**Drive wheel kit for small guided vehicles**

**Who and why**
- Warehouses and factories run fleets of small guided vehicles, mend them in their own workshops and pay for every repair.
- They need a matched pair of 160 mm drive wheels, each with its motor inside, and one two-channel driver for both.

**Performance**
- 24 V battery behind a 40 A fuse and a contactor; 528 W for both wheels.
- Each wheel: 5.8 N m continuously at 350 rpm (2.9 m/s), and 15 N m for 3 s.
- Each wheel carries 750 N. Floor joints treble this for an instant, with 250 N sideways.
- When the stop loop opens, a 150 kg vehicle stops from 2.9 m/s within 3 m, without software.
- Absolute wheel angle at power-up, in steps of 0.01 degrees or finer.

**Size, mass and surroundings**
- Each wheel clamps in a split block: 16 mm bore with a flat seat 14 mm across, 40 mm long. The cable's only way into the vehicle is through this bore.
- At most 75 mm from the wheel's outer face to the block.
- Driver tray: four M3 threads on 164 x 52 mm; room for 190 x 75 x 45 mm without plugs.
- Kit mass at most 7.5 kg.
- Air up to 40 C. Wheels to IP54; the driver sits in a dry bay.

**Service**
- No greasing.
- One spare wheel fits either side.
- A failed angle sensor is changed with hand tools, without opening the motor.

**Volume, cost and making**
- 3,000 kits a year, at a factory cost of at most 280 euros a kit.
- We are a motor and drives firm with machining, pressing, winding and electronics assembly. Regular suppliers cover castings, forgings, gears, plastics, rubber, sheet metal, wire parts and coatings.

The designer's answer:

**What the wheel has to survive**

Heights are in mm from the wheel's outer, blind face.

- Rated output is 5.8 N m x 36.7 rad/s = 213 W a wheel.
- Peak pull is 15 N m / 0.08 m = 188 N. On 750 N of load the tread needs a friction of 0.25.
- The worst knock is 2,250 N down with 250 N sideways at the tread.

**Getting 5.8 N m inside a 160 mm wheel**

1. **Direct drive.** A 5:1 planetary hub would need only 1.2 N m from its motor and would run cooler. It adds planets, a ring gear, grease and backlash to every wheel. The no-greasing rule and the cost aim decide against it.

2. **The rotor outside.** Tread, rim and screws leave a radius of 56.6 for the motor. With the stator outside, 15.2 of tooth and 2.8 of yoke would push the air gap in to 38.6. Torque goes with radius squared, so (38.6/50)² leaves 60%. The stator therefore stands still inside, 100 across and 33 long, and 30 magnets turn round it across a 0.5 gap.

3. **Winding.** There are 27 teeth with nine turns of five 0.63 wires each, 81 turns a phase. At 1 T in the gap this gives about 0.54 N m/A and 520 rpm unloaded. Rated torque needs 5.8/0.54 = 10.7 A, and peak torque 28 A. These are rms values. The phase plugs bear 15 A, and 30 A briefly, but at a standstill one phase can carry the crest, 28 x 1.41 = 39 A. Phase plugs and sockets must be chosen that bear this for 3 s and still pass the block's 16 mm bore, which its flat narrows to 14; they may need larger windows in the driver cover.

4. **Flux.** The back iron is 3.1 thick. Half a magnet's flux gives 4.6 mm x 1 T / 3.1 mm = 1.5 T, which mild steel carries. The teeth are 4.2 wide and would see 9.2/4.2 = 2.2 T, so they saturate. Wider teeth would take copper room from the slots. The torque constant must be measured. If it is a tenth low, rated torque takes 12 A and the winding settles at 40 + 1.8 x 53 = 135 C, from where peak torque at a standstill would take it past its 145 C trip (point 5); the stack must then be made longer.

**Heat with no fan**

5. At 11 A, copper loses 3 x 11² x 0.11 ohm = 40 W, and iron about 5 W. At an estimated 1.8 K/W the winding settles at 40 + 81 = 121 C. Class B, with its 130 C, would bear that, but peak torque at a standstill adds 39² x 0.11 ohm x 3 s / (0.1 kg x 385 J/kg K) = 13 K to one phase, which makes 134 C. Thermistors of 130 C would cut in, and a loaded vehicle might fail to start. The winding's wire and varnish are therefore class F, 155 C, and one thermistor on each phase trips the driver at 145 C. A tenth more than 1.8 K/W would already make 142 C, and the encoder's plug bears only 105 C, so both must be measured in 40 C air before release.

**Holding the wheel on a 16 mm shaft**

6. **Bearings inside the wheel.** A sealed 6202 centred at 20.5 and a sealed 6203 at 52.5 stand either side of the tread's middle at 33. The 6202 sees 2,250 x 19.5/32 + 250 x 80/32 = 2.0 kN in a knock, within its static rating of about 3.7 kN. The 6203 sees at most 2,250 x 12.5/32 + 250 x 80/32 = 1.5 kN, against about 4.7 kN. The 6203 takes side force both ways, between shaft collar and circlip and between cover shoulder and bore circlip. The 6202's inner ring floats under a wave washer. Both outer rings turn under the load, so they are pressed and bonded.

7. **Shaft.** The weakest section is the flat at the block's mouth, 34.5 from the tread's middle. The stress is (2,250 x 34.5 + 250 x 80)/323 mm³ = 302 MPa. Mild steel would yield, so the shaft is 42CrMo4 bought at 30 HRC, which yields at about 700 MPa. Fatigue from repeated knocks at the flat's sharp end must still be worked out; if it governs, that end needs a radius.

8. **Cable through the shaft.** A groove outside would cut the section where it is most stressed. The bore is 8, with a 6.8 neck. A 7.8 ferrule on the cable bears against the neck and takes any pull. Phase and thermistor leads leave by a cross hole in the collar and are tied down on the stator carrier, clear of the turning cover. Four encoder cores go on down the bore.

**Housings that cost little and seal**

9. Shell and cover are A380 die castings. If a die costs 25,000 euros, 6,000 castings a year carry about 4 euros each in the first year. Turning 132 mm bar into thin shells would waste more than that. Iron castings would weigh over twice as much.

10. A lip seal on the shaft, an O-ring on the cover's spigot, another on the encoder lid and potting at the cable's mouth close the wheel.

11. The tread is cast polyurethane rubber of 90 Shore A, moulded onto the shell and keyed by six screw bosses.

**An angle sensor that the workshop can reach**

12. An encoder ring round the shaft would sit behind the motor. Instead, a 6 mm magnet in a lid on the blind face turns in front of a chip on the standing shaft's end. Three lid screws and three board screws free it. The cores lie coiled in the bore, so the board can be drawn out and unplugged. A 17-bit chip gives 360/131,072 = 0.003 degree steps.

**Driver and safe stop**

13. The base reaches round the tray's holes and is 171 x 65 x 4. Twelve transistors pass heat through a 128 x 12 gap pad, squeezed from 7 to 6, into this aluminium plate. How hot they run in 40 C air isn't shown, and has to be calculated for rated and peak current. A moulded cover leaves every plug accessible.

14. A brake resistor would need room and cooling. When the stop loop opens, hardware turns on all low transistors and shorts the windings. The vehicle's energy, ½ x 150 x 2.9² = 631 J, warms 0.6 kg of copper by about 3 K. The same circuit acts at 32 V if the battery refuses braking energy.

**How each piece is made**

- Shell, cover, stator carrier: die-cast, with the fits turned. They are drawn with draft and 0.5 stock on machined faces.
- Laminations: M400-50A from a progressive die, which locks 66 sheets into one core by nine pegs.
- Slot insulators and magnet combs: PA6-GF30, moulded without slides.
- Back iron: S235 tube, turned, knurled and zinc plated. The knurl keeps its bite when the hot shell has nearly outgrown the press.
- Shaft: turned, milled, and ground on the bearing seats.
- Encoder lid and disc: 6061-T6, turned and drilled; the disc's notch is milled.
- Driver base: laser-cut 5052. Driver cover: PC-ABS V0, moulded with one slide.
- Encoder and driver boards: FR4, placed and soldered. Thermal pad: die-cut silicone.
- Bought: magnets, bearings, circlips, seals, screws, connectors, thermistors, sleeves and cable.

**Assembly**

1. Mould the tread on the shell. Press in the back iron and 6202, then glue in a comb, the magnets and the second comb.
2. Press the core on its carrier, fit papers and insulators, wind, and fit the thermistors.
3. Draw the cable into the shaft from its inner end and pot it. Press on the stator, solder the leads and tie them down.
4. Lower the stator into the rotor on a guide, because the magnets pull hard.
5. Fit the cover with its 6203, six M4 screws, the shaft circlip and the seal.
6. Fit the encoder disc, board and lid from the blind side.
7. Fit the outer plugs last, since the bearing must pass over the cable.
8. Build the driver upward from its base: standoffs, pad, board, cover.

For service, a wheel comes off by its clamp and two plugs.

**Check against the brief**

| Target | Verdict |
|---|---|
| 160 mm wheel | Met |
| 5.8 N m at 350 rpm, in 40 C air | To be tested; tooth saturation, 24 K between the winding and its trip, the encoder plug's 105 C, and the transistors' heat, which point 13 leaves to be calculated |
| 15 N m for 3 s | Missed at a standstill: one phase can carry 39 A, over the plugs' 30 A. Point 3 says what must change before release. A fully hot winding reaches 121 + 13 = 134 C, 11 K under its trip, if the test bears out 1.8 K/W. To be tested while turning |
| 24 V, 528 W | About 2 x (213 + 45) = 516 W plus electronics; to be tested, with the 40 A fuse, since peak torque can draw nearly 50 A for seconds at 210 rpm. At 350 rpm it would draw 2 x (15 x 36.7 + 3 x 28² x 0.11)/24 = 67 A, so the driver must cut torque as speed rises |
| 750 N and knocks | Bearings met by the workings above, and the shaft for a single knock, 302 of about 700 MPa; its fatigue is open, see point 7; castings and tread to be tested |
| Stop within 3 m | Estimated 2.6 m; to be tested |
| Angle steps | Met with a 17-bit chip, 0.003 degrees |
| Outer face to block at most 75 mm | Met, 67.5 |
| Clamp block | Met: the flat is 49.5 long and runs out through the shaft's end, so that a block that is only slit takes it too; a round end would fit only a block whose halves come apart |
| Driver room and holes | Met, 171 x 65 x 39 |
| Mass at most 7.5 kg | Estimated 6.5 kg; to be weighed |
| IP54 wheels | To be tested |
| No greasing | Met, sealed bearings |
| One spare for both sides | Met; only the cut length of a cable sleeve differs, by 5 mm |
| Sensor change | Met, from the blind face; the new sensor's zero must then be set |
| 3,000 kits a year | Served by dies and moulds for the repeated pieces, but not shown: the hours to wind 6,000 x 27 = 162,000 coils must be set against our machines |
| 280 euros | Not costed, which must be done before release; served by no gearbox, cast housings, locked cores and shared wheel parts |

Nothing holds the vehicle at rest without power. On a slope it needs a parking brake of its own. The driver is open and depends on its dry bay.

The model still lacks one change, named in point 3: the stronger phase plugs and sockets, with any larger windows they need.

design.py (build123d, millimetres) builds the pieces and their assembly, and ends with product, the parts list, where each made piece names the folder of its shop programs. Its other words: bodies: what moves as one, the first standing still; joins: how the copies of a body hold; joints: a tree, each at 0 in the pose drawn; cables: drawn only; order: each copy with the way it comes from, and how far; show: about six seconds of the product at work; stands: false if it is held, hung or bolted down; mounted: what a wall, door or bench holds; part_of: the larger machine; carries: the load of its use; yearly: how many are made in a year; spec: the ratings, loads, sizes and flows of such a product; drives: what moves each axis. Part 1 of 2:

FILE: design.py
"""AGV hub motor wheel pair: two gearless 24 V, 160 mm servo wheels and their two-channel driver."""
import functools
import itertools
import math

from build123d import *


# ---- Layout. A wheel lies on its blind face; its heights are measured from that face.
WHEEL_X = 80.5
ROTOR_TURNS = (40.5, 22.3)  # left, right
SHAFT_TURNS = (180, 0)
DRIVER_AT, DRIVER_TURN = (-13.2, -140), -2.2
STOCK = 0.5  # on the machined faces of die castings
LEAD_IN = 0.5
NOSE = 0.2  # in the corners of bores

# ---- Tread
TREAD_R, TREAD_Z0, TREAD_Z1 = 80, 12, 54
TREAD_SLOPE, TREAD_CROWN, TREAD_EDGE = 1, 0.3, 2.5

# ---- Cover
BODY_LENGTH, FLANGE_R, JOINT_Z, FLANGE_Z = 65, 66, TREAD_Z1, 60
CROWN_R, CROWN_FOOT_R, CROWN_EDGE = 53.8, 54.7, 1.2
FLANGE_EDGE = 0.3  # chamfer where a hand meets the turned rim
SCREW_R, SCREWS = 61, 6
SCREW_D, SCREW_PITCH, SCREW_LENGTH, SCREW_HEAD, SCREW_LAND = 4, 0.7, 12, 7.5, 0.2  # ISO 7046 M4
SCREW_HOLE, SCREW_SINK, SCREW_CROSS = 4.5, 8.2, 4.6
SCREW_Z = FLANGE_Z - (SCREW_SINK - SCREW_HEAD) / 2 + SCREW_LAND
COVER_WALL, COVER_ROOM_R, COVER_STEP_Z = 3, 50.6, 56.5
SPIGOT_R, SPIGOT_Z, SPIGOT_IN_R, SPIGOT_PLAY = 57, 51, 53.5, 0.07  # H7/f7
JOINT_RING, JOINT_RING_Z, JOINT_GROOVE = (112, 1), 52.45, (0.78, 1.3)  # O-ring, squeezed 22% in a groove this deep and wide
COVER_BOSS_R, COVER_BOSS_Z = 23.5, 43
RIBS, RIB_ROOT, RIB_TIP, COVER_RIB, SHELL_RIB = 6, 3, 2.4, 3.5, 4.5
SEAL_D, SEAL_W, SEAL_PRESS, LIP_PRESS = 26, 5, 0.2, 0.6  # lip seal 17 x 26 x 5, and its interferences on the diameter
SEAL_Z, SEAL_STOP_D = BODY_LENGTH - SEAL_W, 25.2  # the spread circlip needs 25
RELIEF_D, RELIEF = 34, 0.7  # the cover's shoulder touches the outer ring only

# ---- Bearings, sealed, clearance C3: bore, outside, width, inner ring's outside
# Both outer rings turn under the load, so they are pressed (P7) and bonded with retaining compound. Cold, the thin aluminium bosses close the raceways
# by 0.01, within C3; at 85 C they have given up 0.025 of the press and are still tight.
# The standing inner rings slide on (g6): the 6203 locates the wheel both ways, and the 6202 floats under a wave washer.
COVER_BEARING, COVER_BEARING_Z = (17, 40, 12, 24.4), 46.5  # 6203
BLIND_BEARING, BLIND_BEARING_Z = (15, 35, 11, 21.7), 15  # 6202
COVER_BEARING_TOP, BLIND_BEARING_TOP = COVER_BEARING_Z + COVER_BEARING[2], BLIND_BEARING_Z + BLIND_BEARING[2]
RING_PRESS = 0.03
COVER_SEAT_R, SHELL_SEAT_R = (COVER_BEARING[1] - RING_PRESS) / 2, (BLIND_BEARING[1] - RING_PRESS) / 2
COVER_CLIP = (16.2, 3.8, 2.3)  # DIN 471 17: groove, lug, back
CLIP_T, CLIP_SLOT, CLIP_GAP, CLIP_LUG_W, CLIP_HOLE = 1, 1.1, 3.3, 3.4, 1.7
BORE_CLIP, BORE_CLIP_T, BORE_CLIP_SLOT = (42.5, 5.8, 3.9, 7, 2.5), 1.75, 1.85  # DIN 472 40: groove, lug, back, gap, holes
WAVE_OD, WAVE_ID, WAVE_T, WAVE_HIGH = 22, 15.2, 0.25, 0.9  # free height 1.6: 35 N as fitted

# ---- Shell
SHELL_FLOOR, SHELL_STEP_Z, SHELL_LEDGE_Z = 3.5, 5, 9
SHELL_FOOT_R, SHELL_NECK_R, SHELL_FLANGE_Z = 60.5, 61.7, 50
SHELL_BOSS_R, SHELL_BOSS_Z, SHOULDER_R, SHOULDER_Z = 21, BLIND_BEARING_TOP, 15.8, 12
LUG_R, LUG_TIP_R, LUG_Z, LUG_H = 4.2, 3.8, 40, 11
TAP_DEPTH, DRILL_DEPTH = 8, 10.5

# ---- Encoder lid, flush in the blind face
LID_R, LID_T, LID_FLOOR, LID_H, LID_ROOM_R, LID_GAP = 26.5, 3, 4, 6.5, 15.4, 0.25
MOUTH_R, MOUTH_Z, LID_PLAY, LID_RING, LID_RING_Z = 18, 7, 0.05, (34, 1), 4.8  # H7/f7, with an O-ring in a groove like the cover's
LID_SCREW_R, LID_SCREWS = 22.3, (0, 120, 245)  # uneven, so that lid and magnet go back one way only
LID_SCREW, LID_PITCH, LID_HOLE, LID_SINK = (3, 8, 5.5, 3.2), 0.5, 3.4, 6.2  # ISO 7046 M3: thread, length, head, cross
LID_SCREW_Z = (LID_SINK - LID_SCREW[2]) / 2 - SCREW_LAND
LID_TAP_DEPTH, LID_DRILL_DEPTH, LID_LUG_R, LID_LUG_Z = 6.2, 8, 3.4, 13.2

# ---- Motor: 27 teeth, 30 poles
TEETH, POLES = 27, 30
STATOR_R, STATOR_BORE, AIR_GAP = 50, 64, 0.5
STACK_Z, LAMINATIONS, LAMINATION_T = 15, 66, 0.5
STACK = LAMINATIONS * LAMINATION_T
STACK_TOP = STACK_Z + STACK
TOOTH_W, TOOTH_ROOT, TOOTH_NECK, SHOE_X, SHOE_W, SLOT_CORNER = 4.2, 34.8, 47.6, 48.5, 9.2, 1
TAB_W, TAB_H, TAB_PLAY = 4, 1, 0.1
LOCKS, LOCK_R, LOCK_D, LOCK_H, LOCK_PRESS = 9, 36, 1.5, 0.25, 0.02  # half-sheared pegs, by which the die locks the sheets into one core
MAGNET_T, MAGNET_ARC, GLUE = 3, 10.4, 0.05
COMB_R, COMB_T, COMB_PLAY, FINGER_W, FINGER_H = 50.9, 1.5, 0.1, 1.3, 3  # a comb at each end holds the magnets on pitch, within 0.1
IRON_IN_R, IRON_R, IRON_PRESS = STATOR_R + AIR_GAP + MAGNET_T, 56.6, 0.08
IRON_KNURL = (40, 48)  # straight knurl from and to: it keeps its bite when the hot shell has outgrown the press
IRON_Z0, IRON_Z1, LEDGE_Z, IRON_LEDGE = 12.5, 50, STACK_Z - COMB_T, 1
LINER, LINER_PLAY, LINER_PLATE, LINER_MOUTH = 0.3, 0.05, 1.5, 2.8  # slot paper of 0.25 between two moulded end plates
LINER_IN_R, LINER_OUT_R, FENCE_T, FENCE_H, HORN_X, HORN_W = 33.3, 49.5, 1.2, 3, 48.6, 7.6
COIL_X0, COIL_X1, COIL_END, COIL_GAP = 35.6, 46.9, 2.4, 0.15  # 9 turns of 5 x 0.63 wire fill 38% of the slot: 0.54 N m/A, 0.11 ohm a phase when hot, 519 rpm idle at 24 V
COIL_TOP, COIL_FOOT = STACK_TOP + LINER_PLATE + COIL_END, STACK_Z - LINER_PLATE - COIL_END
LINK_D, LINK_R, LINK_PITCH, COIL_GROUP = 1.2, 39, 2, 3 * 360 / TEETH  # three neighbouring coils are one group of a phase
THERMISTOR, THERMISTOR_X, THERMISTOR_TEETH = (2.4, 5, 1.8), 45, (-2, 0, 2)  # one on a coil of each phase, in series

# ---- Stator carrier
CARRIER_Z, CARRIER_TOP, CARRIER_FLANGE_R, CARRIER_IN_R = STACK_Z - 4, STACK_TOP + 1.5, 33, 29.3
CORE_PRESS = 0.06  # the aluminium inside the core grips harder as it warms
WEB_Z0, WEB_Z1, WINDOW_R, WINDOW_D, WINDOWS = 30, 34, 21.3, 9, 6
HUB_R, HUB_Z0, HUB_Z1, HUB_NOSE_R, HUB_NOSE, HUB_BORE = 12.8, BLIND_BEARING_TOP + WAVE_HIGH, 37, 11.2, 0.7, 17

# ---- Shaft
SHAFT_D, SHAFT_TOP, SHAFT_BORE = 16, 117, 8
FLAT_ACROSS, FLAT_Z0, FLAT_Z1 = 14, 67.5, SHAFT_TOP  # it runs out through the end, so that a slit block slides on
SEAT_TOP, SEAT_TAPER, SHAFT_CHAMFER = 65.5, 1.4, 0.7
SHAFT_Z0, COLLAR_D, UNDERCUT = 12.5, 21.6, 0.25
BLIND_SEAT_D, HUB_SEAT_D, COVER_SEAT_D, HUB_SEAT_Z = 14.99, 17.02, 16.99, HUB_Z0 + 0.3  # g6, knurled press, g6
HUB_KNURL_Z = 29  # a plain pilot below, and above it a straight knurl that bites 0.15 into the carrier: 25 MPa at peak torque
WIRE_HOLE, WIRE_HOLE_Z = 7.5, 41.7
BUSH_WALL, BUSH_L = 0.4, 7  # sleeving where the leads pass metal
NECK_D, NECK_Z0, NECK_Z1 = 6.8, 66, 105  # the bore's narrow part: the cable's ferrule bears on its lower end, and the sealant lies on its upper
END_SCREW_R, END_SCREWS, END_TAP_DEPTH, END_DRILL_DEPTH = 5.75, (100, 260), 4.3, 5.6  # M2; uneven, so that the encoder disc goes on one way only

# ---- Encoder
DISC_D, DISC_Z0, DISC_PLATE_Z, DISC_RECESS_D = 28, 8, 11, 19
DISC_TOP, DISC_PLAY = 14.2, 0.04  # it is piloted on the shaft's ground end
DISC_TAP_DEPTH, DISC_DRILL_DEPTH = 4.6, 5.3
NOTCH_W, NOTCH_X, NOTCH_Z, NOTCH_CORNER = 9, 5.5, 11.3, 2.2
ENCODER_D, ENCODER_T, ENCODER_SCREW_R, ENCODER_SCREWS, ENCODER_SCREW_START, ENCODER_HOLE = 28.4, 1, 11.7, 3, 60, 2.2
ENCODER_Z, M2 = DISC_Z0 - ENCODER_T, (2, 0.4)
PILL_D, PILL_T, PILL_Z, PILL_HOLE = 6, 2.5, 2.3, 6.1  # 1 under the angle chip
CLASP_X, CLASP_SOCKET, CLASP_MOUTH, CLASP_GRIP, CLASP_PINCH = 6.1, (5.35, 6, 3), (3.5, 5, 2), 2, 0.06  # Molex Pico-Clasp, 4 ways
SLACK_R, SLACK_Z, SLACK_PITCH, SLACK_TURNS = 2.8, 16, 6, 3  # its cores lie coiled in the bore, and let the board come out by 35 to be plugged

# ---- Driver, about the middle of its base
BASE_L, BASE_W, BASE_T, BASE_CORNER = 171, 65, 4, 2.5
MOUNT_X, MOUNT_Y, MOUNT_D = 82, 26, 3.5
HOOD_L, HOOD_WALL, HOOD_DRAFT, HOOD_CORNER, HOOD_EDGE = 156, 2, 1.5, 1, 0.6
DECK_Z, BLOCK_Z, BLOCK_L, BLOCK_Y, EAR_Y = 19, 39, 124, -12, 10
FOOT_L, FOOT_W, FOOT_T, FOOT_SCREW_X, FOOT_SCREW_Y, FOOT_HOLE = 170, 33, 2.4, 81.2, 10.5, 3.4
SIGNAL_SOCKETS = ((-44.5, 3), (-19, 4), (16.3, 3), (43.3, 3))  # x and columns: left encoder, I/O, bus, right encoder
SIGNAL_Y, SIGNAL_PITCH, SIGNAL_WINDOW_Y, SIGNAL_WINDOW_W, SIGNAL_WINDOW_END = -20.5, 3, -22, 12, 2.1
SIGNAL_H, SIGNAL_DEEP, SIGNAL_END, SIGNAL_PIN, SIGNAL_HOLE = 9.9, 7.4, 0.35, 0.64, 1.02  # Micro-Fit 3.0, 43045-0612 and -0812
SIGNAL_ROW_Y, SIGNAL_PEG_BACK, SIGNAL_PEG, SIGNAL_EAR, SIGNAL_EAR_H = 1.2, 3.94, 0.95, 2.05, 4
PHASE_X, PHASE_Y, PHASE_PITCH, PHASE_WINDOW = 69.7, -1, 3.5, (8, 12.8)
MR30_L, MR30_W, MR30_FOOT, MR30_H, MR30_WALL, MR30_PIN, MR30_HOLE = 11.9, 5.2, 5, 11, 0.6, 1.6, 1.9
LAMP_AT, LAMP_D = (0, -21.8), 2.6
USB_X, USB_SLOT, USB_SHELL, USB_WALL = -7, (10, 3.5), (7.5, 5, 2.5), 0.8  # USB Micro-B
USB_Y, USB_TONGUE = -31.3, (9, 0.8)  # its mouth lies 1.1 behind the cover's face, on a tongue of the board; a plug allows 1.3
# two pins of the cover find their holes in the board before the rim is down to the USB socket, and then hold the cover to the board within 0.1
GUIDES, GUIDE_D, GUIDE_TIP, GUIDE_Z, GUIDE_HOLE, GUIDE_CLEAR = [(-65.5, -24.5), (65.5, -24.5)], (3.3, 3.6), 1, 0.3, 3.7, 4.2
GUIDE_RIB = (0.85, 1.2)  # each pin is a cross of two ribs, thin enough to leave no sink in the deck
XT60_SIZE, XT60_PITCH, XT60_PIN_BACK, XT60_PIN, XT60_HOLE = (15.5, 18.2, 8.4), 7.2, 16.4, 2.4, 2.7
XT60_Y, XT60_GAP = BASE_W / 2, 0.6  # its mouth is flush in a notch of the back wall, so that fingers get the whole plug
BOARD_L, BOARD_W, BOARD_T, BOARD_Z, BOARD_CORNER, BOARD_HOLE = 150, 59.6, 1.6, 10, 1.5, 3.2
BOARD_TOP = BOARD_Z + BOARD_T
STANDOFF_D = 4.2
STANDOFFS = [(side * x, y) for x, y in ((23, 26.2), (62, 26.2), (69.5, -12.5), (31.5, -25.5)) for side in (-1, 1)]
GAP_PAD, GAP_PAD_Y = (128, 12, 7), 4  # gap filler of 3 W/m K and 30 Shore 00, squeezed by a seventh under the transistors' thermal vias
FOOT_SCREWS = [(i * FOOT_SCREW_X, j * FOOT_SCREW_Y) for i in (-1, 1) for j in (-1, 1)]
MOUNTS = [(i * MOUNT_X, j * MOUNT_Y) for i in (-1, 1) for j in (-1, 1)]

# ---- Leads
CABLE_D, PHASE_D, SIGNAL_D = 6.4, 2.1, 0.8
SLEEVE_D, SLEEVE_Z, SLEEVE_BEND = 7.6, 111, 21
SWELL_D, SWELL_RAMP, SWELL_L = 8.6, 3, 9  # where the sleeve's two lengths overlap
SLEEVES = ((0, 56, 23, 33), (4, 66, 11, -50))  # left, right: rise over the shaft, bend, run, bearing
FERRULE_D, FERRULE_L, JACKET_Z = 7.8, 6, 58  # crimped on the jacket, it takes a pull on the cable to the shaft
TIE_W, TIE_T, TIE_HEAD, TIE_Z = 2.5, 1, (4.7, 3.6, 5), 37.8  # a cable tie round a spoke of the carrier holds the leads clear of the turning cover
TIE_X, TIE_Y = WINDOW_R * math.cos(math.pi / WINDOWS), WINDOW_R * math.sin(math.pi / WINDOWS)  # the middle of a window that it passes
TAIL_L, TAIL_NECK_L, TAIL_NECK, TAIL_SECTION, TAIL_WALL = 35, 9, (6.4, 5.6), (10.4, 6.6), 0.5
CAP_L, CAP_WALL, CAP_WAIST, PHASE_PLUG_L, PHASE_FLUTE = 7, 0.5, (0.2, 3), 15, (0.3, 1.4)
PLUG_BODY, PLUG_L, PLUG_SILO, PLUG_EARS, LATCH_H = (4, 9.7, 6.8), 13, 2.6, (1.5, 13), 2.6

UP = (Align.CENTER, Align.CENTER, Align.MIN)
DOWN = (Align.CENTER, Align.CENTER, Align.MAX)
AHEAD = (Align.MIN, Align.CENTER, Align.CENTER)


def outline(corners, plane=Plane.XZ):
    """A closed sketch through (u, v) corners; a third number rounds that corner."""
    with BuildSketch(plane) as sketch:
        Polygon(*[c[:2] for c in corners], align=None)
        for u, v, radius in (c for c in corners if len(c) == 3):
            fillet(sketch.vertices().sort_by_distance((u, v, 0))[0], radius)
    return sketch.sketch


def on_circle(radius, bearings, z=0):
    return [Rot(0, 0, bearing) * Pos(radius, 0, z) for bearing in bearings]


def drill_point(d):
    return d / 2 / math.tan(math.radians(59))


def tapped_hole(d, pitch, tap_depth, drill_depth):
    """A blind tapped hole that goes down from z = 0."""
    core = d - pitch
    with BuildPart() as hole:
        revolve(outline([(0, 0), (d / 2, 0), (d / 2, -tap_depth), (core / 2, -tap_depth), (core / 2, -drill_depth), (0, -drill_depth - drill_point(core))]), Axis.Z)
    return hole.part


def groove_section(r0, r1, z, width):
    return outline([(r0, z), (r1, z), (r1, z + width), (r0, z + width)])


def rib_section(x, z, height):
    """A drafted rib across the radius at x, rooted a little way into the wall at z."""
    blend = math.copysign(0.7, height)
    half = [(RIB_ROOT / 2 + 2, z - blend), (RIB_ROOT / 2, z + blend, 1.5), (RIB_TIP / 2, z + height, 0.8)]
    return outline([(-u, *rest) for u, *rest in half[::-1]] + half, Plane.YZ.offset(x))


# ---------------------------------------------------------------- turning link
SHELL_FACE = [(CROWN_R, 0, 2), (CROWN_FOOT_R, SHELL_STEP_Z, 1.5), (SHELL_FOOT_R, SHELL_STEP_Z, 2)]
SHELL_STEP = [(IRON_R, IRON_Z1), (SPIGOT_R, SPIGOT_Z - 0.3)]  # the knurl passes the sealing bore without touching it
SHELL_NECK = (SHELL_NECK_R, SHELL_FLANGE_Z, 1)
TREAD_FOOT = (SHELL_FOOT_R + (SHELL_NECK_R - SHELL_FOOT_R) * (TREAD_Z0 - SHELL_STEP_Z) / (SHELL_FLANGE_Z - SHELL_STEP_Z), TREAD_Z0)


@functools.cache
def shell_casting():
    top, bore, recess, seat = JOINT_Z + STOCK, BLIND_BEARING[1] / 2, LID_R + LID_GAP, LID_T + SHELL_FLOOR
    with BuildPart() as rib:
        extrude(rib_section(SHELL_BOSS_R - 1, SHELL_FLOOR, SHELL_RIB), amount=CROWN_R - SHELL_BOSS_R - 1, dir=(1, 0, 0))
        Cylinder(recess, 2 * LID_T, mode=Mode.SUBTRACT)
    with BuildPart() as casting:
        revolve(outline([
            *SHELL_FACE, SHELL_NECK, (FLANGE_R + 0.4, SHELL_FLANGE_Z), (FLANGE_R + 0.6, top), (IRON_R - 0.3, top), (IRON_R - 1.2, SHELL_LEDGE_Z, 1.5),
            (COVER_ROOM_R + 0.4, SHELL_LEDGE_Z, 1.5), (COVER_ROOM_R - 0.4, SHELL_FLOOR, 1.5), (recess + 4, SHELL_FLOOR, 1.5), (recess + 1.5, seat, 1.5),
            (SHELL_BOSS_R + 0.7, seat, 1.5), (SHELL_BOSS_R, SHELL_BOSS_Z), (bore - 0.3, SHELL_BOSS_Z), (bore - 0.8, BLIND_BEARING_Z + STOCK), (SHOULDER_R, BLIND_BEARING_Z + STOCK),
            (SHOULDER_R - 0.3, SHOULDER_Z), (MOUTH_R - 0.9, SHOULDER_Z, 0.8), (MOUTH_R - 0.3, LID_T - STOCK), (recess - 0.6, LID_T - STOCK, 0.8), (recess - 0.3, 0)]), Axis.Z)
        with Locations(*on_circle(LID_SCREW_R, LID_SCREWS, seat - 1)):  # bosses of the lid's screws
            Cone(LID_LUG_R + 0.3, LID_LUG_R, LID_LUG_Z - seat + 1, align=UP)
        with Locations((0, 0, LUG_Z)), PolarLocations(SCREW_R, SCREWS):  # screw bosses, which also key the tread
            Cone(LUG_TIP_R, LUG_R, LUG_H, align=UP)
        with PolarLocations(0, RIBS, 180 / RIBS):
            add(rib.part)
    return casting.part


def make_shell():
    top, bore, recess = JOINT_Z + 1, SHELL_SEAT_R, LID_R + LID_GAP
    cover_hole, lid_hole = tapped_hole(SCREW_D, SCREW_PITCH, TAP_DEPTH, DRILL_DEPTH), tapped_hole(LID_SCREW[0], LID_PITCH, LID_TAP_DEPTH, LID_DRILL_DEPTH)
    with BuildPart() as shell:
        add(shell_casting())
        # joint face, flange and the seat of back iron and cover spigot
        revolve(outline([(IRON_R - 3, IRON_Z0), (IRON_R, IRON_Z0, NOSE), *SHELL_STEP, (SPIGOT_R, JOINT_Z - LEAD_IN), (SPIGOT_R + LEAD_IN, JOINT_Z), (FLANGE_R, JOINT_Z),
                         (FLANGE_R, SHELL_FLANGE_Z - 1), (FLANGE_R + 2, SHELL_FLANGE_Z - 1), (FLANGE_R + 2, top), (IRON_R - 3, top)]), Axis.Z, mode=Mode.SUBTRACT)
        # seat of bearing 6202, P7
        revolve(outline([(0, BLIND_BEARING_Z), (bore, BLIND_BEARING_Z, NOSE), (bore, SHELL_BOSS_Z - LEAD_IN), (bore + 2 * LEAD_IN, SHELL_BOSS_Z + LEAD_IN), (0, SHELL_BOSS_Z + LEAD_IN)]),
                Axis.Z, mode=Mode.SUBTRACT)
        # recess and sealing bore of the encoder lid
        revolve(outline([(0, -1), (recess, -1), (recess, LID_T, NOSE), (MOUTH_R + LEAD_IN, LID_T), (MOUTH_R, LID_T + LEAD_IN), (MOUTH_R, MOUTH_Z, NOSE), (0, MOUTH_Z)]), Axis.Z, mode=Mode.SUBTRACT)
        with Locations((0, 0, JOINT_Z)), PolarLocations(SCREW_R, SCREWS):
            add(cover_hole, mode=Mode.SUBTRACT)
        with Locations(*on_circle(LID_SCREW_R, LID_SCREWS, LID_T)):
            add(lid_hole, rotation=(180, 0, 0), mode=Mode.SUBTRACT)
    return shell.part


def make_encoder_lid():
    spigot = MOUTH_R - LID_PLAY / 2
    with BuildPart() as lid:
        revolve(outline([(0, 0), (LID_R, 0), (LID_R, LID_T - LEAD_IN), (LID_R - LEAD_IN, LID_T), (spigot, LID_T, NOSE), (spigot, LID_H - LEAD_IN), (spigot - LEAD_IN, LID_H),
                         (LID_ROOM_R, LID_H), (LID_ROOM_R, LID_FLOOR, NOSE), (PILL_HOLE / 2, LID_FLOOR), (PILL_HOLE / 2, PILL_Z), (0, PILL_Z)]), Axis.Z)
        revolve(groove_section(MOUTH_R - JOINT_GROOVE[0], MOUTH_R + 1, LID_RING_Z - JOINT_GROOVE[1] / 2, JOINT_GROOVE[1]), Axis.Z, mode=Mode.SUBTRACT)
        with Locations(*[at * Rot(180, 0, 0) for at in on_circle(LID_SCREW_R, LID_SCREWS)]):
            CounterSinkHole(LID_HOLE / 2, LID_SINK / 2, depth=LID_T + 1, counter_sink_angle=90)
    return lid.part


def tread_section(inside):
    """The crowned tread; inside: the corners that close it, from its top edge round to its foot."""
    edge = TREAD_R - TREAD_CROWN
    with BuildSketch(Plane.XZ) as section:
        with BuildLine():
            Polyline((edge, TREAD_Z1 - TREAD_SLOPE), (FLANGE_R, TREAD_Z1), *[c[:2] for c in inside], TREAD_FOOT, (FLANGE_R, TREAD_Z0), (edge, TREAD_Z0 + TREAD_SLOPE))
            ThreePointArc((edge, TREAD_Z0 + TREAD_SLOPE), (TREAD_R, (TREAD_Z0 + TREAD_Z1) / 2), (edge, TREAD_Z1 - TREAD_SLOPE))
        make_face()
        fillet(section.vertices().group_by(Axis.X)[-1], TREAD_EDGE)
        for r, z, radius in (c for c in inside if len(c) == 3):
            fillet(section.vertices().sort_by_distance((r, z, 0))[0], radius)
    return section.sketch


def make_tread():
    with BuildPart() as tread:
        revolve(tread_section([(FLANGE_R, SHELL_FLANGE_Z), SHELL_NECK]), Axis.Z)
        with Locations((0, 0, LUG_Z)), PolarLocations(SCREW_R, SCREWS):
            Cone(LUG_TIP_R, LUG_R, LUG_H, align=UP, mode=Mode.SUBTRACT)
    return tread.part


@functools.cache
def cover_casting():
    under, bore, ceiling = JOINT_Z - STOCK, COVER_BEARING[1] / 2, BODY_LENGTH - COVER_WALL
    with BuildPart() as rib:
        extrude(rib_section(COVER_BOSS_R - 1, ceiling, -COVER_RIB), amount=COVER_ROOM_R - COVER_BOSS_R + 2, dir=(1, 0, 0))
    with BuildPart() as casting:
        revolve(outline([
            (SEAL_STOP_D / 2 - 0.7, BODY_LENGTH), (CROWN_R, BODY_LENGTH, CROWN_EDGE), (CROWN_FOOT_R, FLANGE_Z, 0.8), (FLANGE_R + 0.3, FLANGE_Z),
            (FLANGE_R + 0.6, under), (SPIGOT_R + 0.6, under, 0.8), (SPIGOT_R + 0.4, SPIGOT_Z), (SPIGOT_IN_R, SPIGOT_Z), (SPIGOT_IN_R - 0.4, COVER_STEP_Z, 1),
            (COVER_ROOM_R + 0.2, COVER_STEP_Z, 1), (COVER_ROOM_R - 0.2, ceiling, 1.5), (COVER_BOSS_R + 0.7, ceiling, 1.5), (COVER_BOSS_R, COVER_BOSS_Z, 1),
            (bore - 0.3, COVER_BOSS_Z), (bore - 0.8, COVER_BEARING_TOP - STOCK, 0.8), (RELIEF_D / 2 - 0.3, COVER_BEARING_TOP - STOCK),
            (RELIEF_D / 2 - 0.6, COVER_BEARING_TOP + RELIEF - STOCK), (SEAL_STOP_D / 2 - 0.3, COVER_BEARING_TOP + RELIEF - STOCK)]), Axis.Z)
        with PolarLocations(0, RIBS, 180 / RIBS):
            add(rib.part)
    return casting.part


def make_cover():
    bore, spigot, top = COVER_SEAT_R, SPIGOT_R - SPIGOT_PLAY / 2, BODY_LENGTH + LEAD_IN
    with BuildPart() as cover:
        add(cover_casting())
        # spigot, joint face and chamfered rim
        revolve(outline([(spigot - 2 * LEAD_IN, SPIGOT_Z - LEAD_IN), (spigot, SPIGOT_Z + LEAD_IN), (spigot, JOINT_Z, NOSE), (FLANGE_R, JOINT_Z), (FLANGE_R, FLANGE_Z - FLANGE_EDGE),
                         (FLANGE_R - FLANGE_EDGE - 1, FLANGE_Z + 1), (FLANGE_R + 2, FLANGE_Z + 1), (FLANGE_R + 2, SPIGOT_Z - LEAD_IN)]), Axis.Z, mode=Mode.SUBTRACT)
        # seats of bearing 6203 (P7) and of the lip seal (H8)
        revolve(outline([(0, COVER_BOSS_Z - LEAD_IN), (bore + 2 * LEAD_IN, COVER_BOSS_Z - LEAD_IN), (bore, COVER_BOSS_Z + LEAD_IN), (bore, COVER_BEARING_TOP, NOSE),
                         (RELIEF_D / 2, COVER_BEARING_TOP), (RELIEF_D / 2, COVER_BEARING_TOP + RELIEF, NOSE), (SEAL_STOP_D / 2, COVER_BEARING_TOP + RELIEF),
                         (SEAL_STOP_D / 2, SEAL_Z), (SEAL_D / 2, SEAL_Z, NOSE), (SEAL_D / 2, BODY_LENGTH - LEAD_IN), (SEAL_D / 2 + LEAD_IN, top), (0, top)]), Axis.Z, mode=Mode.SUBTRACT)
        # grooves of the O-ring and of the bore circlip
        revolve(groove_section(SPIGOT_R - JOINT_GROOVE[0], SPIGOT_R + 1, JOINT_RING_Z - JOINT_GROOVE[1] / 2, JOINT_GROOVE[1]), Axis.Z, mode=Mode.SUBTRACT)
        revolve(groove_section(bore - 1, BORE_CLIP[0] / 2, COVER_BEARING_Z - BORE_CLIP_SLOT, BORE_CLIP_SLOT), Axis.Z, mode=Mode.SUBTRACT)
        with Locations((0, 0, FLANGE_Z)), PolarLocations(SCREW_R, SCREWS):
            CounterSinkHole(SCREW_HOLE / 2, SCREW_SINK / 2, depth=FLANGE_Z - JOINT_Z + 1, counter_sink_angle=90)
    return cover.part


def make_back_iron():
    outer, ledge = IRON_R + IRON_PRESS / 2, IRON_IN_R - IRON_LEDGE
    with BuildPart() as iron:
        revolve(outline([(ledge, IRON_Z0), (outer - 0.4, IRON_Z0), (outer, IRON_Z0 + 1), (outer, IRON_Z1 - LEAD_IN), (outer - LEAD_IN, IRON_Z1),
                         (IRON_IN_R + LEAD_IN, IRON_Z1), (IRON_IN_R, IRON_Z1 - LEAD_IN), (IRON_IN_R, LEDGE_Z, NOSE), (ledge, LEDGE_Z)]), Axis.Z)
    return iron.part


def make_magnet():
    inner, outer, edge = STATOR_R + AIR_GAP, IRON_IN_R - GLUE, 0.3
    section = outline([(inner, 0), (outer - edge, 0), (outer, edge), (outer, STACK - edge), (outer - edge, STACK), (inner, STACK)])
    with BuildPart() as magnet:
        revolve(section, Axis.Z, MAGNET_ARC)
    return magnet.part


def make_magnet_comb():
    """The magnets' ends bear on z = 0, and the fingers stand between them, one along +x."""
    outer, half, edge = IRON_IN_R - COMB_PLAY, FINGER_W / 2, 0.3
    finger = [(-half, 0), (half, 0), (half, FINGER_H - 1), (half - edge, FINGER_H), (edge - half, FINGER_H), (-half, FINGER_H - 1)]
    with BuildPart() as tooth:
        extrude(outline(finger, Plane.YZ.offset(COMB_R + 0.1)), amount=outer - COMB_R - 0.2, dir=(1, 0, 0))
    with BuildPart() as comb:
        revolve(outline([(COMB_R, 0), (COMB_R, -COMB_T), (outer - edge, -COMB_T), (outer, edge - COMB_T), (outer, 0)]), Axis.Z)
        with PolarLocations(0, POLES):
            add(tooth.part)
    return comb.part


def make_encoder_magnet():
    with BuildPart() as pill:
        Cylinder(PILL_D / 2, PILL_T, align=UP)
        chamfer(pill.edges().filter_by(GeomType.CIRCLE), 0.15)
    return pill.part


def make_shaft_seal():
    r, w = (COVER_BEARING[0] - LIP_PRESS) / 2, SEAL_W
    room = (SEAL_D + SEAL_PRESS) / 2 - r
    ring = [(0.93, 0), (1, 0.1), (1, 0.9), (0.93, 1), (0.62, 1), (0.58, 0.95), (0.58, 0.28)]
    lip = [(0.3, 0.28), (0.25, 0.42), (0.3, 0.56), (0.36, 0.6), (0.36, 0.88), (0.3, 0.95), (0.23, 0.95), (0, 0.72), (0.2, 0.28), (0.22, 0)]
    with BuildPart() as seal:  # its open side faces the weather
        revolve(outline([(r + a * room, b * w) for a, b in ring] + [(r + a * w, b * w) for a, b in lip]), Axis.Z)
    return seal.part


def make_o_ring(bore, cord):
    with BuildPart() as ring:
        Torus((bore + cord) / 2, cord / 2)
    return ring.part


def make_bore_circlip():
    groove, lug, back, gap, hole = BORE_CLIP
    outer, across = groove / 2, gap / 2 + hole
    reach = outer - lug + hole
    turn = math.asin(across / reach)
    with BuildPart() as ring:
        with BuildSketch() as flat:
            Circle(outer + back)
            with Locations((0, -0.2 * back)):
                Circle(outer - 0.8 * back, mode=Mode.SUBTRACT)
            with Locations(Rot(0, 0, math.degrees(turn))), Locations((-gap / 4, -outer)):
                Rectangle(2 * hole + gap / 2, 2 * lug)
            mirror(about=Plane.YZ)
            Circle(outer, mode=Mode.INTERSECT)
            Rectangle(gap, 2 * outer, align=(Align.CENTER, Align.MAX), mode=Mode.SUBTRACT)
            fillet(flat.vertices(), 0.2 * back)
            with Locations(*[(side * across, -reach * math.cos(turn)) for side in (-1, 1)]):
                Circle(hole / 2, mode=Mode.SUBTRACT)
        extrude(amount=BORE_CLIP_T)
    return ring.part


def make_wave_washer():
    wave = (WAVE_HIGH - WAVE_T) / 2
    turns = [math.radians(a) for a in range(0, 360, 10)]
    rims = [Edge.make_spline([(d / 2 * math.cos(a), d / 2 * math.sin(a), wave + wave * math.cos(3 * a)) for a in turns], periodic=True) for d in (WAVE_ID, WAVE_OD)]
    with BuildPart() as washer:
        extrude(Face.make_surface_from_curves(*rims), amount=WAVE_T, dir=(0, 0, 1))
    return washer.part


def make_inner_ring(bearing):
    bore, _, width, shoulder = bearing
    with BuildPart() as ring:
        Cylinder(shoulder / 2, width, align=UP)
        Hole(bore / 2)
        chamfer(ring.edges().filter_by(GeomType.CIRCLE).group_by(SortBy.RADIUS)[0], 0.3)
    return ring.part


def make_outer_ring(bearing):
    _, outside, width, shoulder = bearing
    with BuildPart() as ring:  # with its balls and seals
        Cylinder(outside / 2, width, align=UP)
        Hole(shoulder / 2 + 0.25)
        chamfer(ring.edges().filter_by(GeomType.CIRCLE).group_by(SortBy.RADIUS)[-1], 0.3)
    return ring.part


def cross_recess(span, top):
    """The two crossed wings of a type H recess."""
    wing = [(-span / 2, top), (span / 2, top), (span / 8, top - span / 2), (-span / 8, top - span / 2)]
    with BuildPart() as recess:
        for plane in (Plane.XZ, Plane.YZ):
            extrude(outline(wing, plane), amount=span / 9, both=True)
    return recess.part


def make_sunk_screw(d, length, head_d, cross):
    head, r, tip = head_d / 2, d / 2, d / 10
    with BuildPart() as screw:
        revolve(outline([(0, 0), (head, 0), (head, -SCREW_LAND), (r, r - head - SCREW_LAND), (r, tip - length), (r - tip, -length), (0, -length)]), Axis.Z)
        add(cross_recess(cross, 0), mode=Mode.SUBTRACT)
    return screw.part


def make_pan_screw(d, length, head, high):
    with BuildPart() as screw:
        revolve(outline([(0, high), (0.29 * head, high), (head / 2, 0.45 * high), (head / 2, 0), (d / 2, 0), (d / 2, 0.12 * d - length), (0.38 * d, -length), (0, -length)]), Axis.Z)
        add(cross_recess(d, high), mode=Mode.SUBTRACT)
    return screw.part


# ---------------------------------------------------------------- fixed link
def shaft_profile(stock=0.0):
    """The outside from the inner end up, as (r, z); stock stands on the seats that are ground."""
    blind, hub, seat = BLIND_SEAT_D / 2 + stock, HUB_SEAT_D / 2, COVER_SEAT_D / 2 + stock
    collar, r, c = COLLAR_D / 2, SHAFT_D / 2, 0.3
    return [(blind - c, SHAFT_Z0), (blind, SHAFT_Z0 + c), (blind, HUB_SEAT_Z), (hub - c, HUB_SEAT_Z), (hub, HUB_SEAT_Z + c), (hub, HUB_Z1),
            (collar, HUB_Z1), (collar, COVER_BEARING_Z), (seat, COVER_BEARING_Z), (seat, SEAT_TOP), (r, SEAT_TOP + SEAT_TAPER),
            (r, SHAFT_TOP - SHAFT_CHAMFER), (r - SHAFT_CHAMFER, SHAFT_TOP)]


# lower edge and floor diameter: a run-out at each shoulder, and the circlip's groove
SHAFT_GROOVES = [(HUB_SEAT_Z - CLIP_SLOT, BLIND_BEARING[0] - 2 * UNDERCUT), (HUB_Z1 - CLIP_SLOT, HUB_BORE - 2 * UNDERCUT),
                 (COVER_BEARING_Z, COVER_BEARING[0] - 2 * UNDERCUT), (COVER_BEARING_TOP, COVER_CLIP[0])]


def make_shaft():
    bore, neck, cone, c = SHAFT_BORE / 2, NECK_D / 2, drill_point(SHAFT_BORE - NECK_D), 0.3
    inside = [(bore + SHAFT_CHAMFER, SHAFT_TOP), (bore, SHAFT_TOP - SHAFT_CHAMFER), (bore, NECK_Z1), (neck, NECK_Z1 - cone), (neck, NECK_Z0 + cone), (bore, NECK_Z0),
              (bore, SHAFT_Z0 + c), (bore + c, SHAFT_Z0)]
    end_hole = tapped_hole(*M2, END_TAP_DEPTH, END_DRILL_DEPTH)
    with BuildPart() as shaft:
        revolve(outline(shaft_profile() + inside), Axis.Z)
        for z, d in SHAFT_GROOVES:
            revolve(groove_section(d / 2, COLLAR_D, z, CLIP_SLOT), Axis.Z, mode=Mode.SUBTRACT)
        with Locations((FLAT_ACROSS - SHAFT_D / 2, 0, (FLAT_Z0 + FLAT_Z1) / 2)):  # flat for the vehicle's clamp block
            Box(SHAFT_D, SHAFT_D, FLAT_Z1 - FLAT_Z0, align=AHEAD, mode=Mode.SUBTRACT)
        with BuildSketch(Plane.YZ):
            with Locations((0, WIRE_HOLE_Z)):
                Circle(WIRE_HOLE / 2)
        extrude(amount=COLLAR_D, mode=Mode.SUBTRACT)
        with Locations(*on_circle(END_SCREW_R, END_SCREWS, SHAFT_Z0)):
            add(end_hole, rotation=(180, 0, 0), mode=Mode.SUBTRACT)
    return shaft.part


def make_circlip(clip):
    groove, lug, back = clip
    inner, across = groove / 2, CLIP_GAP / 2 + CLIP_LUG_W / 2
    down = math.sqrt((inner + lug - CLIP_HOLE) ** 2 - across**2)
    with BuildPart() as ring:
        with BuildSketch() as flat:
            with Locations((0, 0.2 * back)):
                Circle(inner + 0.8 * back)
            with Locations((-across, -0.6 * inner), (across, -0.6 * inner)):
                Rectangle(CLIP_LUG_W, inner + lug, align=(Align.CENTER, Align.MAX))
            Circle(inner + lug, mode=Mode.INTERSECT)
            Circle(inner, mode=Mode.SUBTRACT)
            Rectangle(CLIP_GAP, inner + 2 * lug, align=(Align.CENTER, Align.MAX), mode=Mode.SUBTRACT)
            fillet(flat.vertices(), 0.15 * back)
            with Locations((-across, -down), (across, -down)):
                Circle(CLIP_HOLE / 2, mode=Mode.SUBTRACT)
        extrude(amount=CLIP_T)
    return ring.part


@functools.cache
def carrier_casting():
    rim, bore, web = STATOR_BORE / 2, HUB_BORE / 2, CARRIER_IN_R - 0.6
    with BuildPart() as casting:
        revolve(outline([
            (CARRIER_FLANGE_R + 0.6, CARRIER_Z), (CARRIER_FLANGE_R + 0.4, STACK_Z + STOCK), (rim + 0.9, STACK_Z + STOCK), (rim + 0.3, CARRIER_TOP), (CARRIER_IN_R, CARRIER_TOP),
            (web, WEB_Z1, 1.5), (HUB_R + 0.3, WEB_Z1, 1.5), (HUB_R, HUB_Z1 + STOCK), (bore - 0.3, HUB_Z1 + STOCK), (bore - 0.8, WEB_Z0), (bore - 0.4, HUB_Z0 - STOCK),
            (HUB_NOSE_R - 0.2, HUB_Z0 - STOCK), (HUB_NOSE_R, HUB_Z0 + HUB_NOSE), (HUB_R, HUB_Z0 + HUB_NOSE), (HUB_R + 0.3, WEB_Z0, 1.5), (web, WEB_Z0, 1.5),
            (CARRIER_IN_R + 0.1, CARRIER_Z)]), Axis.Z)
        with Locations((0, 0, WEB_Z0)), PolarLocations(WINDOW_R, WINDOWS, 180 / WINDOWS):
            Cone(WINDOW_D / 2, WINDOW_D / 2 + 0.4, WEB_Z1 - WEB_Z0, align=UP, mode=Mode.SUBTRACT)
    return casting.part


def make_carrier():
    rim, bore, out = (STATOR_BORE + CORE_PRESS) / 2, HUB_BORE / 2, CARRIER_FLANGE_R + 2
    with BuildPart() as carrier:
        add(carrier_casting())
        # seat and shoulder of the stack
        revolve(outline([(CARRIER_FLANGE_R, CARRIER_Z - 1), (CARRIER_FLANGE_R, STACK_Z), (rim, STACK_Z, NOSE), (rim, CARRIER_TOP - LEAD_IN), (rim - 2 * LEAD_IN, CARRIER_TOP + LEAD_IN),
                         (out, CARRIER_TOP + LEAD_IN), (out, CARRIER_Z - 1)]), Axis.Z, mode=Mode.SUBTRACT)
        # bore and both ends of the hub
        revolve(outline([(0, HUB_Z0 - 1), (HUB_R, HUB_Z0 - 1), (HUB_R, HUB_Z0), (bore, HUB_Z0), (bore, HUB_Z1 - LEAD_IN), (bore + LEAD_IN, HUB_Z1),
                         (HUB_R + 1, HUB_Z1), (HUB_R + 1, HUB_Z1 + 1), (0, HUB_Z1 + 1)]), Axis.Z, mode=Mode.SUBTRACT)
        with Locations((STATOR_BORE / 2 - TAB_H - TAB_PLAY, 0, (CARRIER_Z + CARRIER_TOP) / 2)):  # groove for the laminations' tabs
            Box(TAB_W, TAB_W, 2 * STACK, align=AHEAD, mode=Mode.SUBTRACT)
    return carrier.part


def slot_corners(inset=0.0):
    """Half of a winding slot that lies along +x, from its floor to the shoe; inset gives the liner's faces."""
    half = 180 / TEETH
    root, neck, shoe = (Vector(x, -y).rotate(Axis.Z, half) for x, y in ((TOOTH_ROOT, TOOTH_W / 2), (TOOTH_NECK, TOOTH_W / 2), (SHOE_X, SHOE_W / 2)))
    flank, roof = (neck - root).normalized(), (shoe - neck).normalized()
    inward = lambda way: Vector(way.Y, -way.X) * inset
    meet = lambda p, u, q, v: p + u * ((q - p).cross(v).Z / u.cross(v).Z)
    mouth = LINER_MOUTH / 2 if inset else shoe.Y
    corners = (meet(root + inward(flank), flank, root + Vector(inset, 0), Vector(0, 1)), meet(root + inward(flank), flank, neck + inward(roof), roof),
               meet(neck + inward(roof), roof, Vector(0, mouth), Vector(1, 0)))
    return [(c.X, c.Y) for c in corners]


def slot_outline(inset=0.0):
    """A whole slot with its mouth, as corners with their radii."""
    root, neck, shoe = slot_corners(inset)
    half = [(*root, SLOT_CORNER - inset), (*neck, SLOT_CORNER - inset), shoe, (STATOR_R + 1.5, shoe[1])]
    return [(x, -y, *r) for x, y, *r in half] + half[::-1]


def make_lamination():
    with BuildPart() as lamination:
        with BuildSketch():
            Circle(STATOR_R)
            Circle(STATOR_BORE / 2, mode=Mode.SUBTRACT)
            with Locations((STATOR_BORE / 2, 0)):
                RectangleRounded(2 * TAB_H, TAB_W - TAB_PLAY, 0.3)
            with PolarLocations(0, TEETH, 180 / TEETH):
                add(outline(slot_outline(), Plane.XY), mode=Mode.SUBTRACT)
        extrude(amount=LAMINATION_T)
        with PolarLocations(LOCK_R, LOCKS):
            Cylinder(LOCK_D / 2, LOCK_H, align=UP, mode=Mode.SUBTRACT)
        with Locations((0, 0, LAMINATION_T)), PolarLocations(LOCK_R, LOCKS):
            Cylinder((LOCK_D + LOCK_PRESS) / 2, LOCK_H, align=UP)
    return lamination.part


def make_slot_insulator():
    """Lies with z = 0 on the end of the stack; the slot papers pass through it and clock it."""
    with BuildPart() as insulator:
        with BuildSketch():
            Circle(LINER_OUT_R)
            Circle(LINER_IN_R, mode=Mode.SUBTRACT)
            with PolarLocations(0, TEETH, 180 / TEETH):
                add(outline(slot_outline(), Plane.XY), mode=Mode.SUBTRACT)
        extrude(amount=LINER_PLATE)
        with BuildSketch(Plane.XY.offset(LINER_PLATE)):  # fence and horns keep the turns on the teeth
            Circle(LINER_IN_R + FENCE_T)
            Circle(LINER_IN_R, mode=Mode.SUBTRACT)
            with PolarLocations(HORN_X, TEETH):
                Rectangle(FENCE_T, HORN_W)
        extrude(amount=FENCE_H)
        with PolarLocations(LOCK_R, LOCKS):  # room for the top sheet's pegs
            Cylinder(LOCK_D / 2 + 0.2, LOCK_H + 0.15, align=UP, mode=Mode.SUBTRACT)
    return insulator.part


def make_slot_paper():
    """Lines the slot that lies along +x, with z = 0 in the middle of the stack."""
    with BuildPart() as paper:
        with BuildSketch():
            add(outline(slot_outline(LINER_PLAY), Plane.XY))
            add(outline(slot_outline(LINER), Plane.XY), mode=Mode.SUBTRACT)
        extrude(amount=STACK / 2 + LINER_PLATE, both=True)
    return paper.part


def make_coil():
    """Round the tooth that points along +x, with z = 0 in the middle of the stack."""
    window = STACK + 2 * LINER_PLATE
    with BuildPart() as coil:
        for x in (COIL_X0, COIL_X1):
            half = x * math.tan(math.pi / TEETH) - COIL_GAP
            with BuildSketch(Plane.YZ.offset(x)):
                RectangleRounded(2 * half, window + 2 * COIL_END, COIL_END)
        loft(ruled=True)
        Box(2 * STATOR_R, TOOTH_W + 2 * LINER, window, mode=Mode.SUBTRACT)
    return coil.part


def make_thermistor():
    with BuildPart() as bead:
        Box(*THERMISTOR, align=UP)
        fillet(bead.edges().group_by(Axis.Z)[-1], 0.6)
    return bead.part


def make_encoder_disc():
    pilot, hole, c = (BLIND_SEAT_D + DISC_PLAY) / 2, WIRE_HOLE / 2, 0.3
    board_hole = tapped_hole(*M2, DISC_TAP_DEPTH, DISC_DRILL_DEPTH)
    with BuildPart() as disc:
        revolve(outline([(DISC_RECESS_D / 2, DISC_Z0), (DISC_D / 2, DISC_Z0), (DISC_D / 2, DISC_TOP), (pilot + c, DISC_TOP), (pilot, DISC_TOP - c), (pilot, SHAFT_Z0, NOSE),
                         (hole, SHAFT_Z0), (hole, DISC_PLATE_Z), (DISC_RECESS_D / 2, DISC_PLATE_Z, NOSE)]), Axis.Z)
        with BuildSketch(Plane.XY.offset(DISC_Z0)):
            with Locations((NOTCH_X + DISC_D / 4, 0)):  # room for the board's socket
                RectangleRounded(DISC_D / 2, NOTCH_W, NOTCH_CORNER)
        extrude(amount=NOTCH_Z - DISC_Z0, mode=Mode.SUBTRACT)
        with Locations((0, 0, DISC_Z0)), PolarLocations(ENCODER_SCREW_R, ENCODER_SCREWS, ENCODER_SCREW_START):
            add(board_hole, rotation=(180, 0, 0), mode=Mode.SUBTRACT)
        with Locations(*on_circle(END_SCREW_R, END_SCREWS)):
            Hole(ENCODER_HOLE / 2)
    return disc.part


def make_encoder_board():
    with BuildPart() as board:
        Cylinder(ENCODER_D / 2, ENCODER_T, align=UP)
        with PolarLocations(ENCODER_SCREW_R, ENCODER_SCREWS, ENCODER_SCREW_START):
            Hole(ENCODER_HOLE / 2)
    return board.part


def make_encoder_socket():
    with BuildPart() as socket:
        Box(*CLASP_SOCKET, align=AHEAD)
        Box(*CLASP_MOUTH, align=AHEAD, mode=Mode.SUBTRACT)
    return socket.part


def make_encoder_plug():
    with BuildPart() as plug:
        Box(CLASP_MOUTH[0], CLASP_MOUTH[1] + CLASP_PINCH, CLASP_MOUTH[2], align=AHEAD)
        with Locations((-CLASP_GRIP, 0, 0)):
            Box(CLASP_GRIP, CLASP_SOCKET[1], CLASP_SOCKET[2] - 0.2, align=AHEAD)
    return plug.part


# ---------------------------------------------------------------- leads
def make_bore_seal():
    with BuildPart() as potting:
        Cylinder(SHAFT_BORE / 2, SLEEVE_Z - NECK_Z1, align=UP)
        Hole(CABLE_D / 2)
    return potting.part


def make_cable_ferrule():
    with BuildPart() as ferrule:
        Cylinder(FERRULE_D / 2, FERRULE_L, align=DOWN)
        Hole(CABLE_D / 2)
    return ferrule.part


def make_bush():
    with BuildPart() as bush:
        Cylinder(WIRE_HOLE / 2, BUSH_L, align=UP)
        Hole(WIRE_HOLE / 2 - BUSH_WALL)
    return bush.part


def make_lead_tie():
    """Through two windows and round the spoke along +x, with z = 0 on the carrier's web; its head lies in a window."""
    half, web, top = TIE_Y - math.sqrt(WINDOW_D**2 - TIE_W**2) / 2, WEB_Z1 - WEB_Z0, TIE_Z - WEB_Z1
    loop = outline([(-half, -web), (half, -web), (half, top, PHASE_D), (-half, top, PHASE_D)], Plane.XY)
    with BuildPart() as tie:
        with BuildSketch(Plane.YZ):
            add(loop)
            offset(amount=TIE_T)
            add(loop, mode=Mode.SUBTRACT)
        extrude(amount=TIE_W / 2, both=True)
        with Locations((0, half + TIE_T / 2, 0)):
            Box(*TIE_HEAD, align=(Align.CENTER, Align.MIN, Align.CENTER))
    return tie.part


def sleeve_path(rise, bend, run, _):
    """Out of the shaft's bore and over toward +x."""
    sin, cos, top = math.sin(math.radians(bend)), math.cos(math.radians(bend)), SHAFT_TOP + rise
    knee = Vector(SLEEVE_BEND * (1 - cos), 0, top + SLEEVE_BEND * sin)
    with BuildLine() as path:
        Line((0, 0, SLEEVE_Z), (0, 0, top))
        TangentArc((0, 0, top), knee, tangent=(0, 0, 1))
        Line(knee, knee + Vector(sin, 0, cos) * run)
    return path.wire()


def make_shaft_sleeve(lie):
    path, r, swell = sleeve_path(*lie), SLEEVE_D / 2, SWELL_D / 2
    with BuildPart() as overlap:
        revolve(outline([(r - 0.3, 0), (swell, SWELL_RAMP), (swell, SWELL_L - 1), (r - 0.3, SWELL_L)]), Axis.Z)
    with BuildPart() as sleeve:
        with BuildSketch(Plane.XY.offset(SLEEVE_Z)):
            Circle(r)
            Circle(CABLE_D / 2, mode=Mode.SUBTRACT)
        sweep(path=path)
        with Locations(Plane(path @ 1 - (path % 1) * (lie[2] - 0.5), z_dir=path % 1)):
            add(overlap.part)
    return sleeve.part


def make_tail_sleeve():
    with BuildPart() as sleeve:
        for wall, mode in ((0, Mode.ADD), (TAIL_WALL, Mode.SUBTRACT)):
            for x, (wide, high) in ((0, TAIL_NECK), (TAIL_NECK_L, TAIL_SECTION), (TAIL_L, TAIL_SECTION)):
                with BuildSketch(Plane.YZ.offset(x)):
                    SlotOverall(wide - 2 * wall, high - 2 * wall)
            loft(ruled=True, mode=mode)
    return sleeve.part


def mr30_outline(plane, grow=0.0):
    """MR30's keyed outline along the plane's x: round at one end, square at the other."""
    long, wide = MR30_L / 2 + grow, MR30_W / 2 + grow
    return outline([(-long, -wide, 0.4), (long, -wide, wide - 0.1), (long, wide, wide - 0.1), (-long, wide, 0.4)], plane)

def make_phase_plug():
    """Along +x from where the wires enter its cap."""
    with BuildPart() as plug:
        extrude(mr30_outline(Plane.YZ.offset(CAP_L - 2)), amount=PHASE_PLUG_L - CAP_L + 2, dir=(1, 0, 0))
        extrude(mr30_outline(Plane.YZ.offset(PHASE_PLUG_L), -MR30_WALL), amount=MR30_H - MR30_FOOT, dir=(-1, 0, 0), mode=Mode.SUBTRACT)
        with BuildSketch(Plane.YZ.offset(CAP_L)):
            with GridLocations(PHASE_PITCH, 0, 3, 1):
                Circle(MR30_PIN / 2)
        extrude(amount=PHASE_PLUG_L - CAP_L - 1)
        with Locations((CAP_L + 1, 0, 0)), Locations(*[(0, i * PHASE_PITCH / 2, j * MR30_W / 2) for i in (-1, 1) for j in (-1, 1)]):  # flutes between the pins
            Box(PHASE_PLUG_L, PHASE_FLUTE[1], 2 * PHASE_FLUTE[0], align=AHEAD, mode=Mode.SUBTRACT)
    return plug.part


def make_plug_cap():
    with BuildPart() as cap:
        deep, long = CAP_WAIST
        for x, wall in ((0, CAP_WALL), (1, CAP_WALL), (2, CAP_WALL - deep), (1 + long, CAP_WALL - deep), (2 + long, CAP_WALL), (CAP_L, CAP_WALL)):
            with BuildSketch(Plane.YZ.offset(x)):
                add(mr30_outline(Plane.XY, wall))
        loft(ruled=True)
        extrude(mr30_outline(Plane.YZ.offset(1)), amount=CAP_L, dir=(1, 0, 0), mode=Mode.SUBTRACT)
        with BuildSketch(Plane.YZ):
            with GridLocations(PHASE_PITCH, 0, 3, 1):
                Circle(PHASE_D / 2 + 0.3)
        extrude(amount=1, mode=Mode.SUBTRACT)
    return cap.part


def make_signal_plug():
    long, wide, high = PLUG_BODY
    with BuildPart() as plug:
        Box(long, wide, high, align=AHEAD)
        Box(*PLUG_EARS, high / 2, align=AHEAD)
        with BuildSketch(Plane.YZ.offset(long)):
            with GridLocations(SIGNAL_PITCH, SIGNAL_PITCH, 3, 2):
                Rectangle(PLUG_SILO, PLUG_SILO)
                Rectangle(1, 1, mode=Mode.SUBTRACT)
        extrude(amount=PLUG_L - long)
        with BuildSketch(Plane.YZ):
            with GridLocations(SIGNAL_PITCH, SIGNAL_PITCH, 3, 2):
                Rectangle(PLUG_SILO - 0.3, PLUG_SILO - 0.3)
        extrude(amount=long - 2, mode=Mode.SUBTRACT)
        latch = [(2.5, 0), (long, 0), (long, 1.2), (9, 1.2), (9, 0.4), (10, 0.4), (11, 2.2), (0, LATCH_H), (0, 1.6), (2.5, 1.2)]
        extrude(outline([(x, -high / 2 - z) for x, z in latch]), amount=1.7, both=True)
    return plug.part


# ---------------------------------------------------------------- driver
def make_driver_base():
    with BuildPart() as base:
        with BuildSketch():
            RectangleRounded(BASE_L, BASE_W, BASE_CORNER)
            for places, d in ((MOUNTS, MOUNT_D), (FOOT_SCREWS, 3), (STANDOFFS, STANDOFF_D), (GUIDES, GUIDE_CLEAR)):
                with Locations(*places):
                    Circle(d / 2, mode=Mode.SUBTRACT)
        extrude(amount=BASE_T)
    return base.part


def hood_body(inset):
    """The cover's drafted deck and T-shaped block; with an inset, the room under them."""
    x, y, block, lean = HOOD_L / 2 - inset, BASE_W / 2 - inset, BLOCK_L / 2 - inset, math.tan(math.radians(HOOD_DRAFT))
    front, ear, deck, top = BLOCK_Y + inset, EAR_Y + inset, DECK_Z - inset, BLOCK_Z - inset

    def box(z):
        k = (z - BASE_T) * lean
        return outline([(i * (x - k), j * (y - k), HOOD_CORNER) for i, j in ((-1, -1), (1, -1), (1, 1), (-1, 1))], Plane.XY.offset(z))

    def step(z):
        k = (z - DECK_Z) * lean
        half = [(block - k, front + k, HOOD_CORNER), (block - k, ear + k, HOOD_CORNER), (BASE_L / 2, ear + k), (BASE_L / 2, -BASE_W)]
        return outline([(-u, *rest) for u, *rest in half[::-1]] + half, Plane.XY.offset(z))

    with BuildPart() as notch:
        loft([step(deck), step(top)], ruled=True)
        fillet(notch.edges().group_by(Axis.Z)[0], HOOD_CORNER - 0.2)
    with BuildPart() as low:
        loft([box(BASE_T), box(deck)], ruled=True)
        fillet(low.edges().group_by(Axis.Z)[-1], HOOD_EDGE)
    with BuildPart() as body:
        loft([box(BASE_T), box(top)], ruled=True)
        add(notch.part, mode=Mode.SUBTRACT)
        fillet(body.edges().group_by(Axis.Z)[-1], HOOD_EDGE)
        with Locations((0, ear - HOOD_CORNER, deck)):  # the deck's rim is eased too
            Box(BASE_L, BASE_W, DECK_Z, align=(Align.CENTER, Align.MAX, Align.MAX), mode=Mode.SUBTRACT)
        add(low.part)
    return body.part


def deck_windows():
    with BuildSketch(Plane.XY.offset(DECK_Z)) as windows:
        for x, columns in SIGNAL_SOCKETS:
            with Locations((x, SIGNAL_WINDOW_Y)):
                RectangleRounded(columns * SIGNAL_PITCH + 2 * SIGNAL_WINDOW_END, SIGNAL_WINDOW_W, 0.6)
        with Locations((-PHASE_X, PHASE_Y), (PHASE_X, PHASE_Y)):
            RectangleRounded(*PHASE_WINDOW, 0.6)
        with Locations(LAMP_AT):
            Circle(LAMP_D / 2)
    return windows.sketch


def usb_slot():
    with BuildSketch(Plane.XZ.offset(BASE_W / 2)) as slot:
        with Locations((USB_X, BOARD_TOP + USB_SHELL[2] / 2)):
            RectangleRounded(*USB_SLOT, 0.8)
    return slot.sketch


def inlet_notch(proud=0):
    """Through the back wall; proud draws it on outward."""
    half, top = XT60_SIZE[0] / 2 + XT60_GAP, BOARD_TOP + XT60_SIZE[2] + XT60_GAP
    foot = half + (top - BASE_T) * math.tan(math.radians(2 * HOOD_DRAFT))
    with BuildPart() as notch:
        extrude(outline([(-foot, BASE_T), (foot, BASE_T), (half, top, 0.6), (-half, top, 0.6)], Plane.XZ.offset(-BASE_W / 2 - proud)), amount=proud + HOOD_WALL + 1, dir=(0, -1, 0))
    return notch.part


def guide_pins():
    (thin, thick), (tip, root), top = (d / 2 for d in GUIDE_D), (t / 2 for t in GUIDE_RIB), DECK_Z - HOOD_WALL
    with BuildPart() as pin:
        for plane in (Plane.XZ, Plane.YZ):
            extrude(outline([(-tip, GUIDE_Z), (tip, GUIDE_Z), (root, top), (-root, top)], plane), amount=thick + 1, both=True)
        revolve(outline([(0, GUIDE_Z), (thin - GUIDE_TIP, GUIDE_Z), (thin, GUIDE_Z + GUIDE_TIP), (thick, top), (0, top)]), Axis.Z, mode=Mode.INTERSECT)
    return [Pos(at) * pin.part for at in GUIDES]
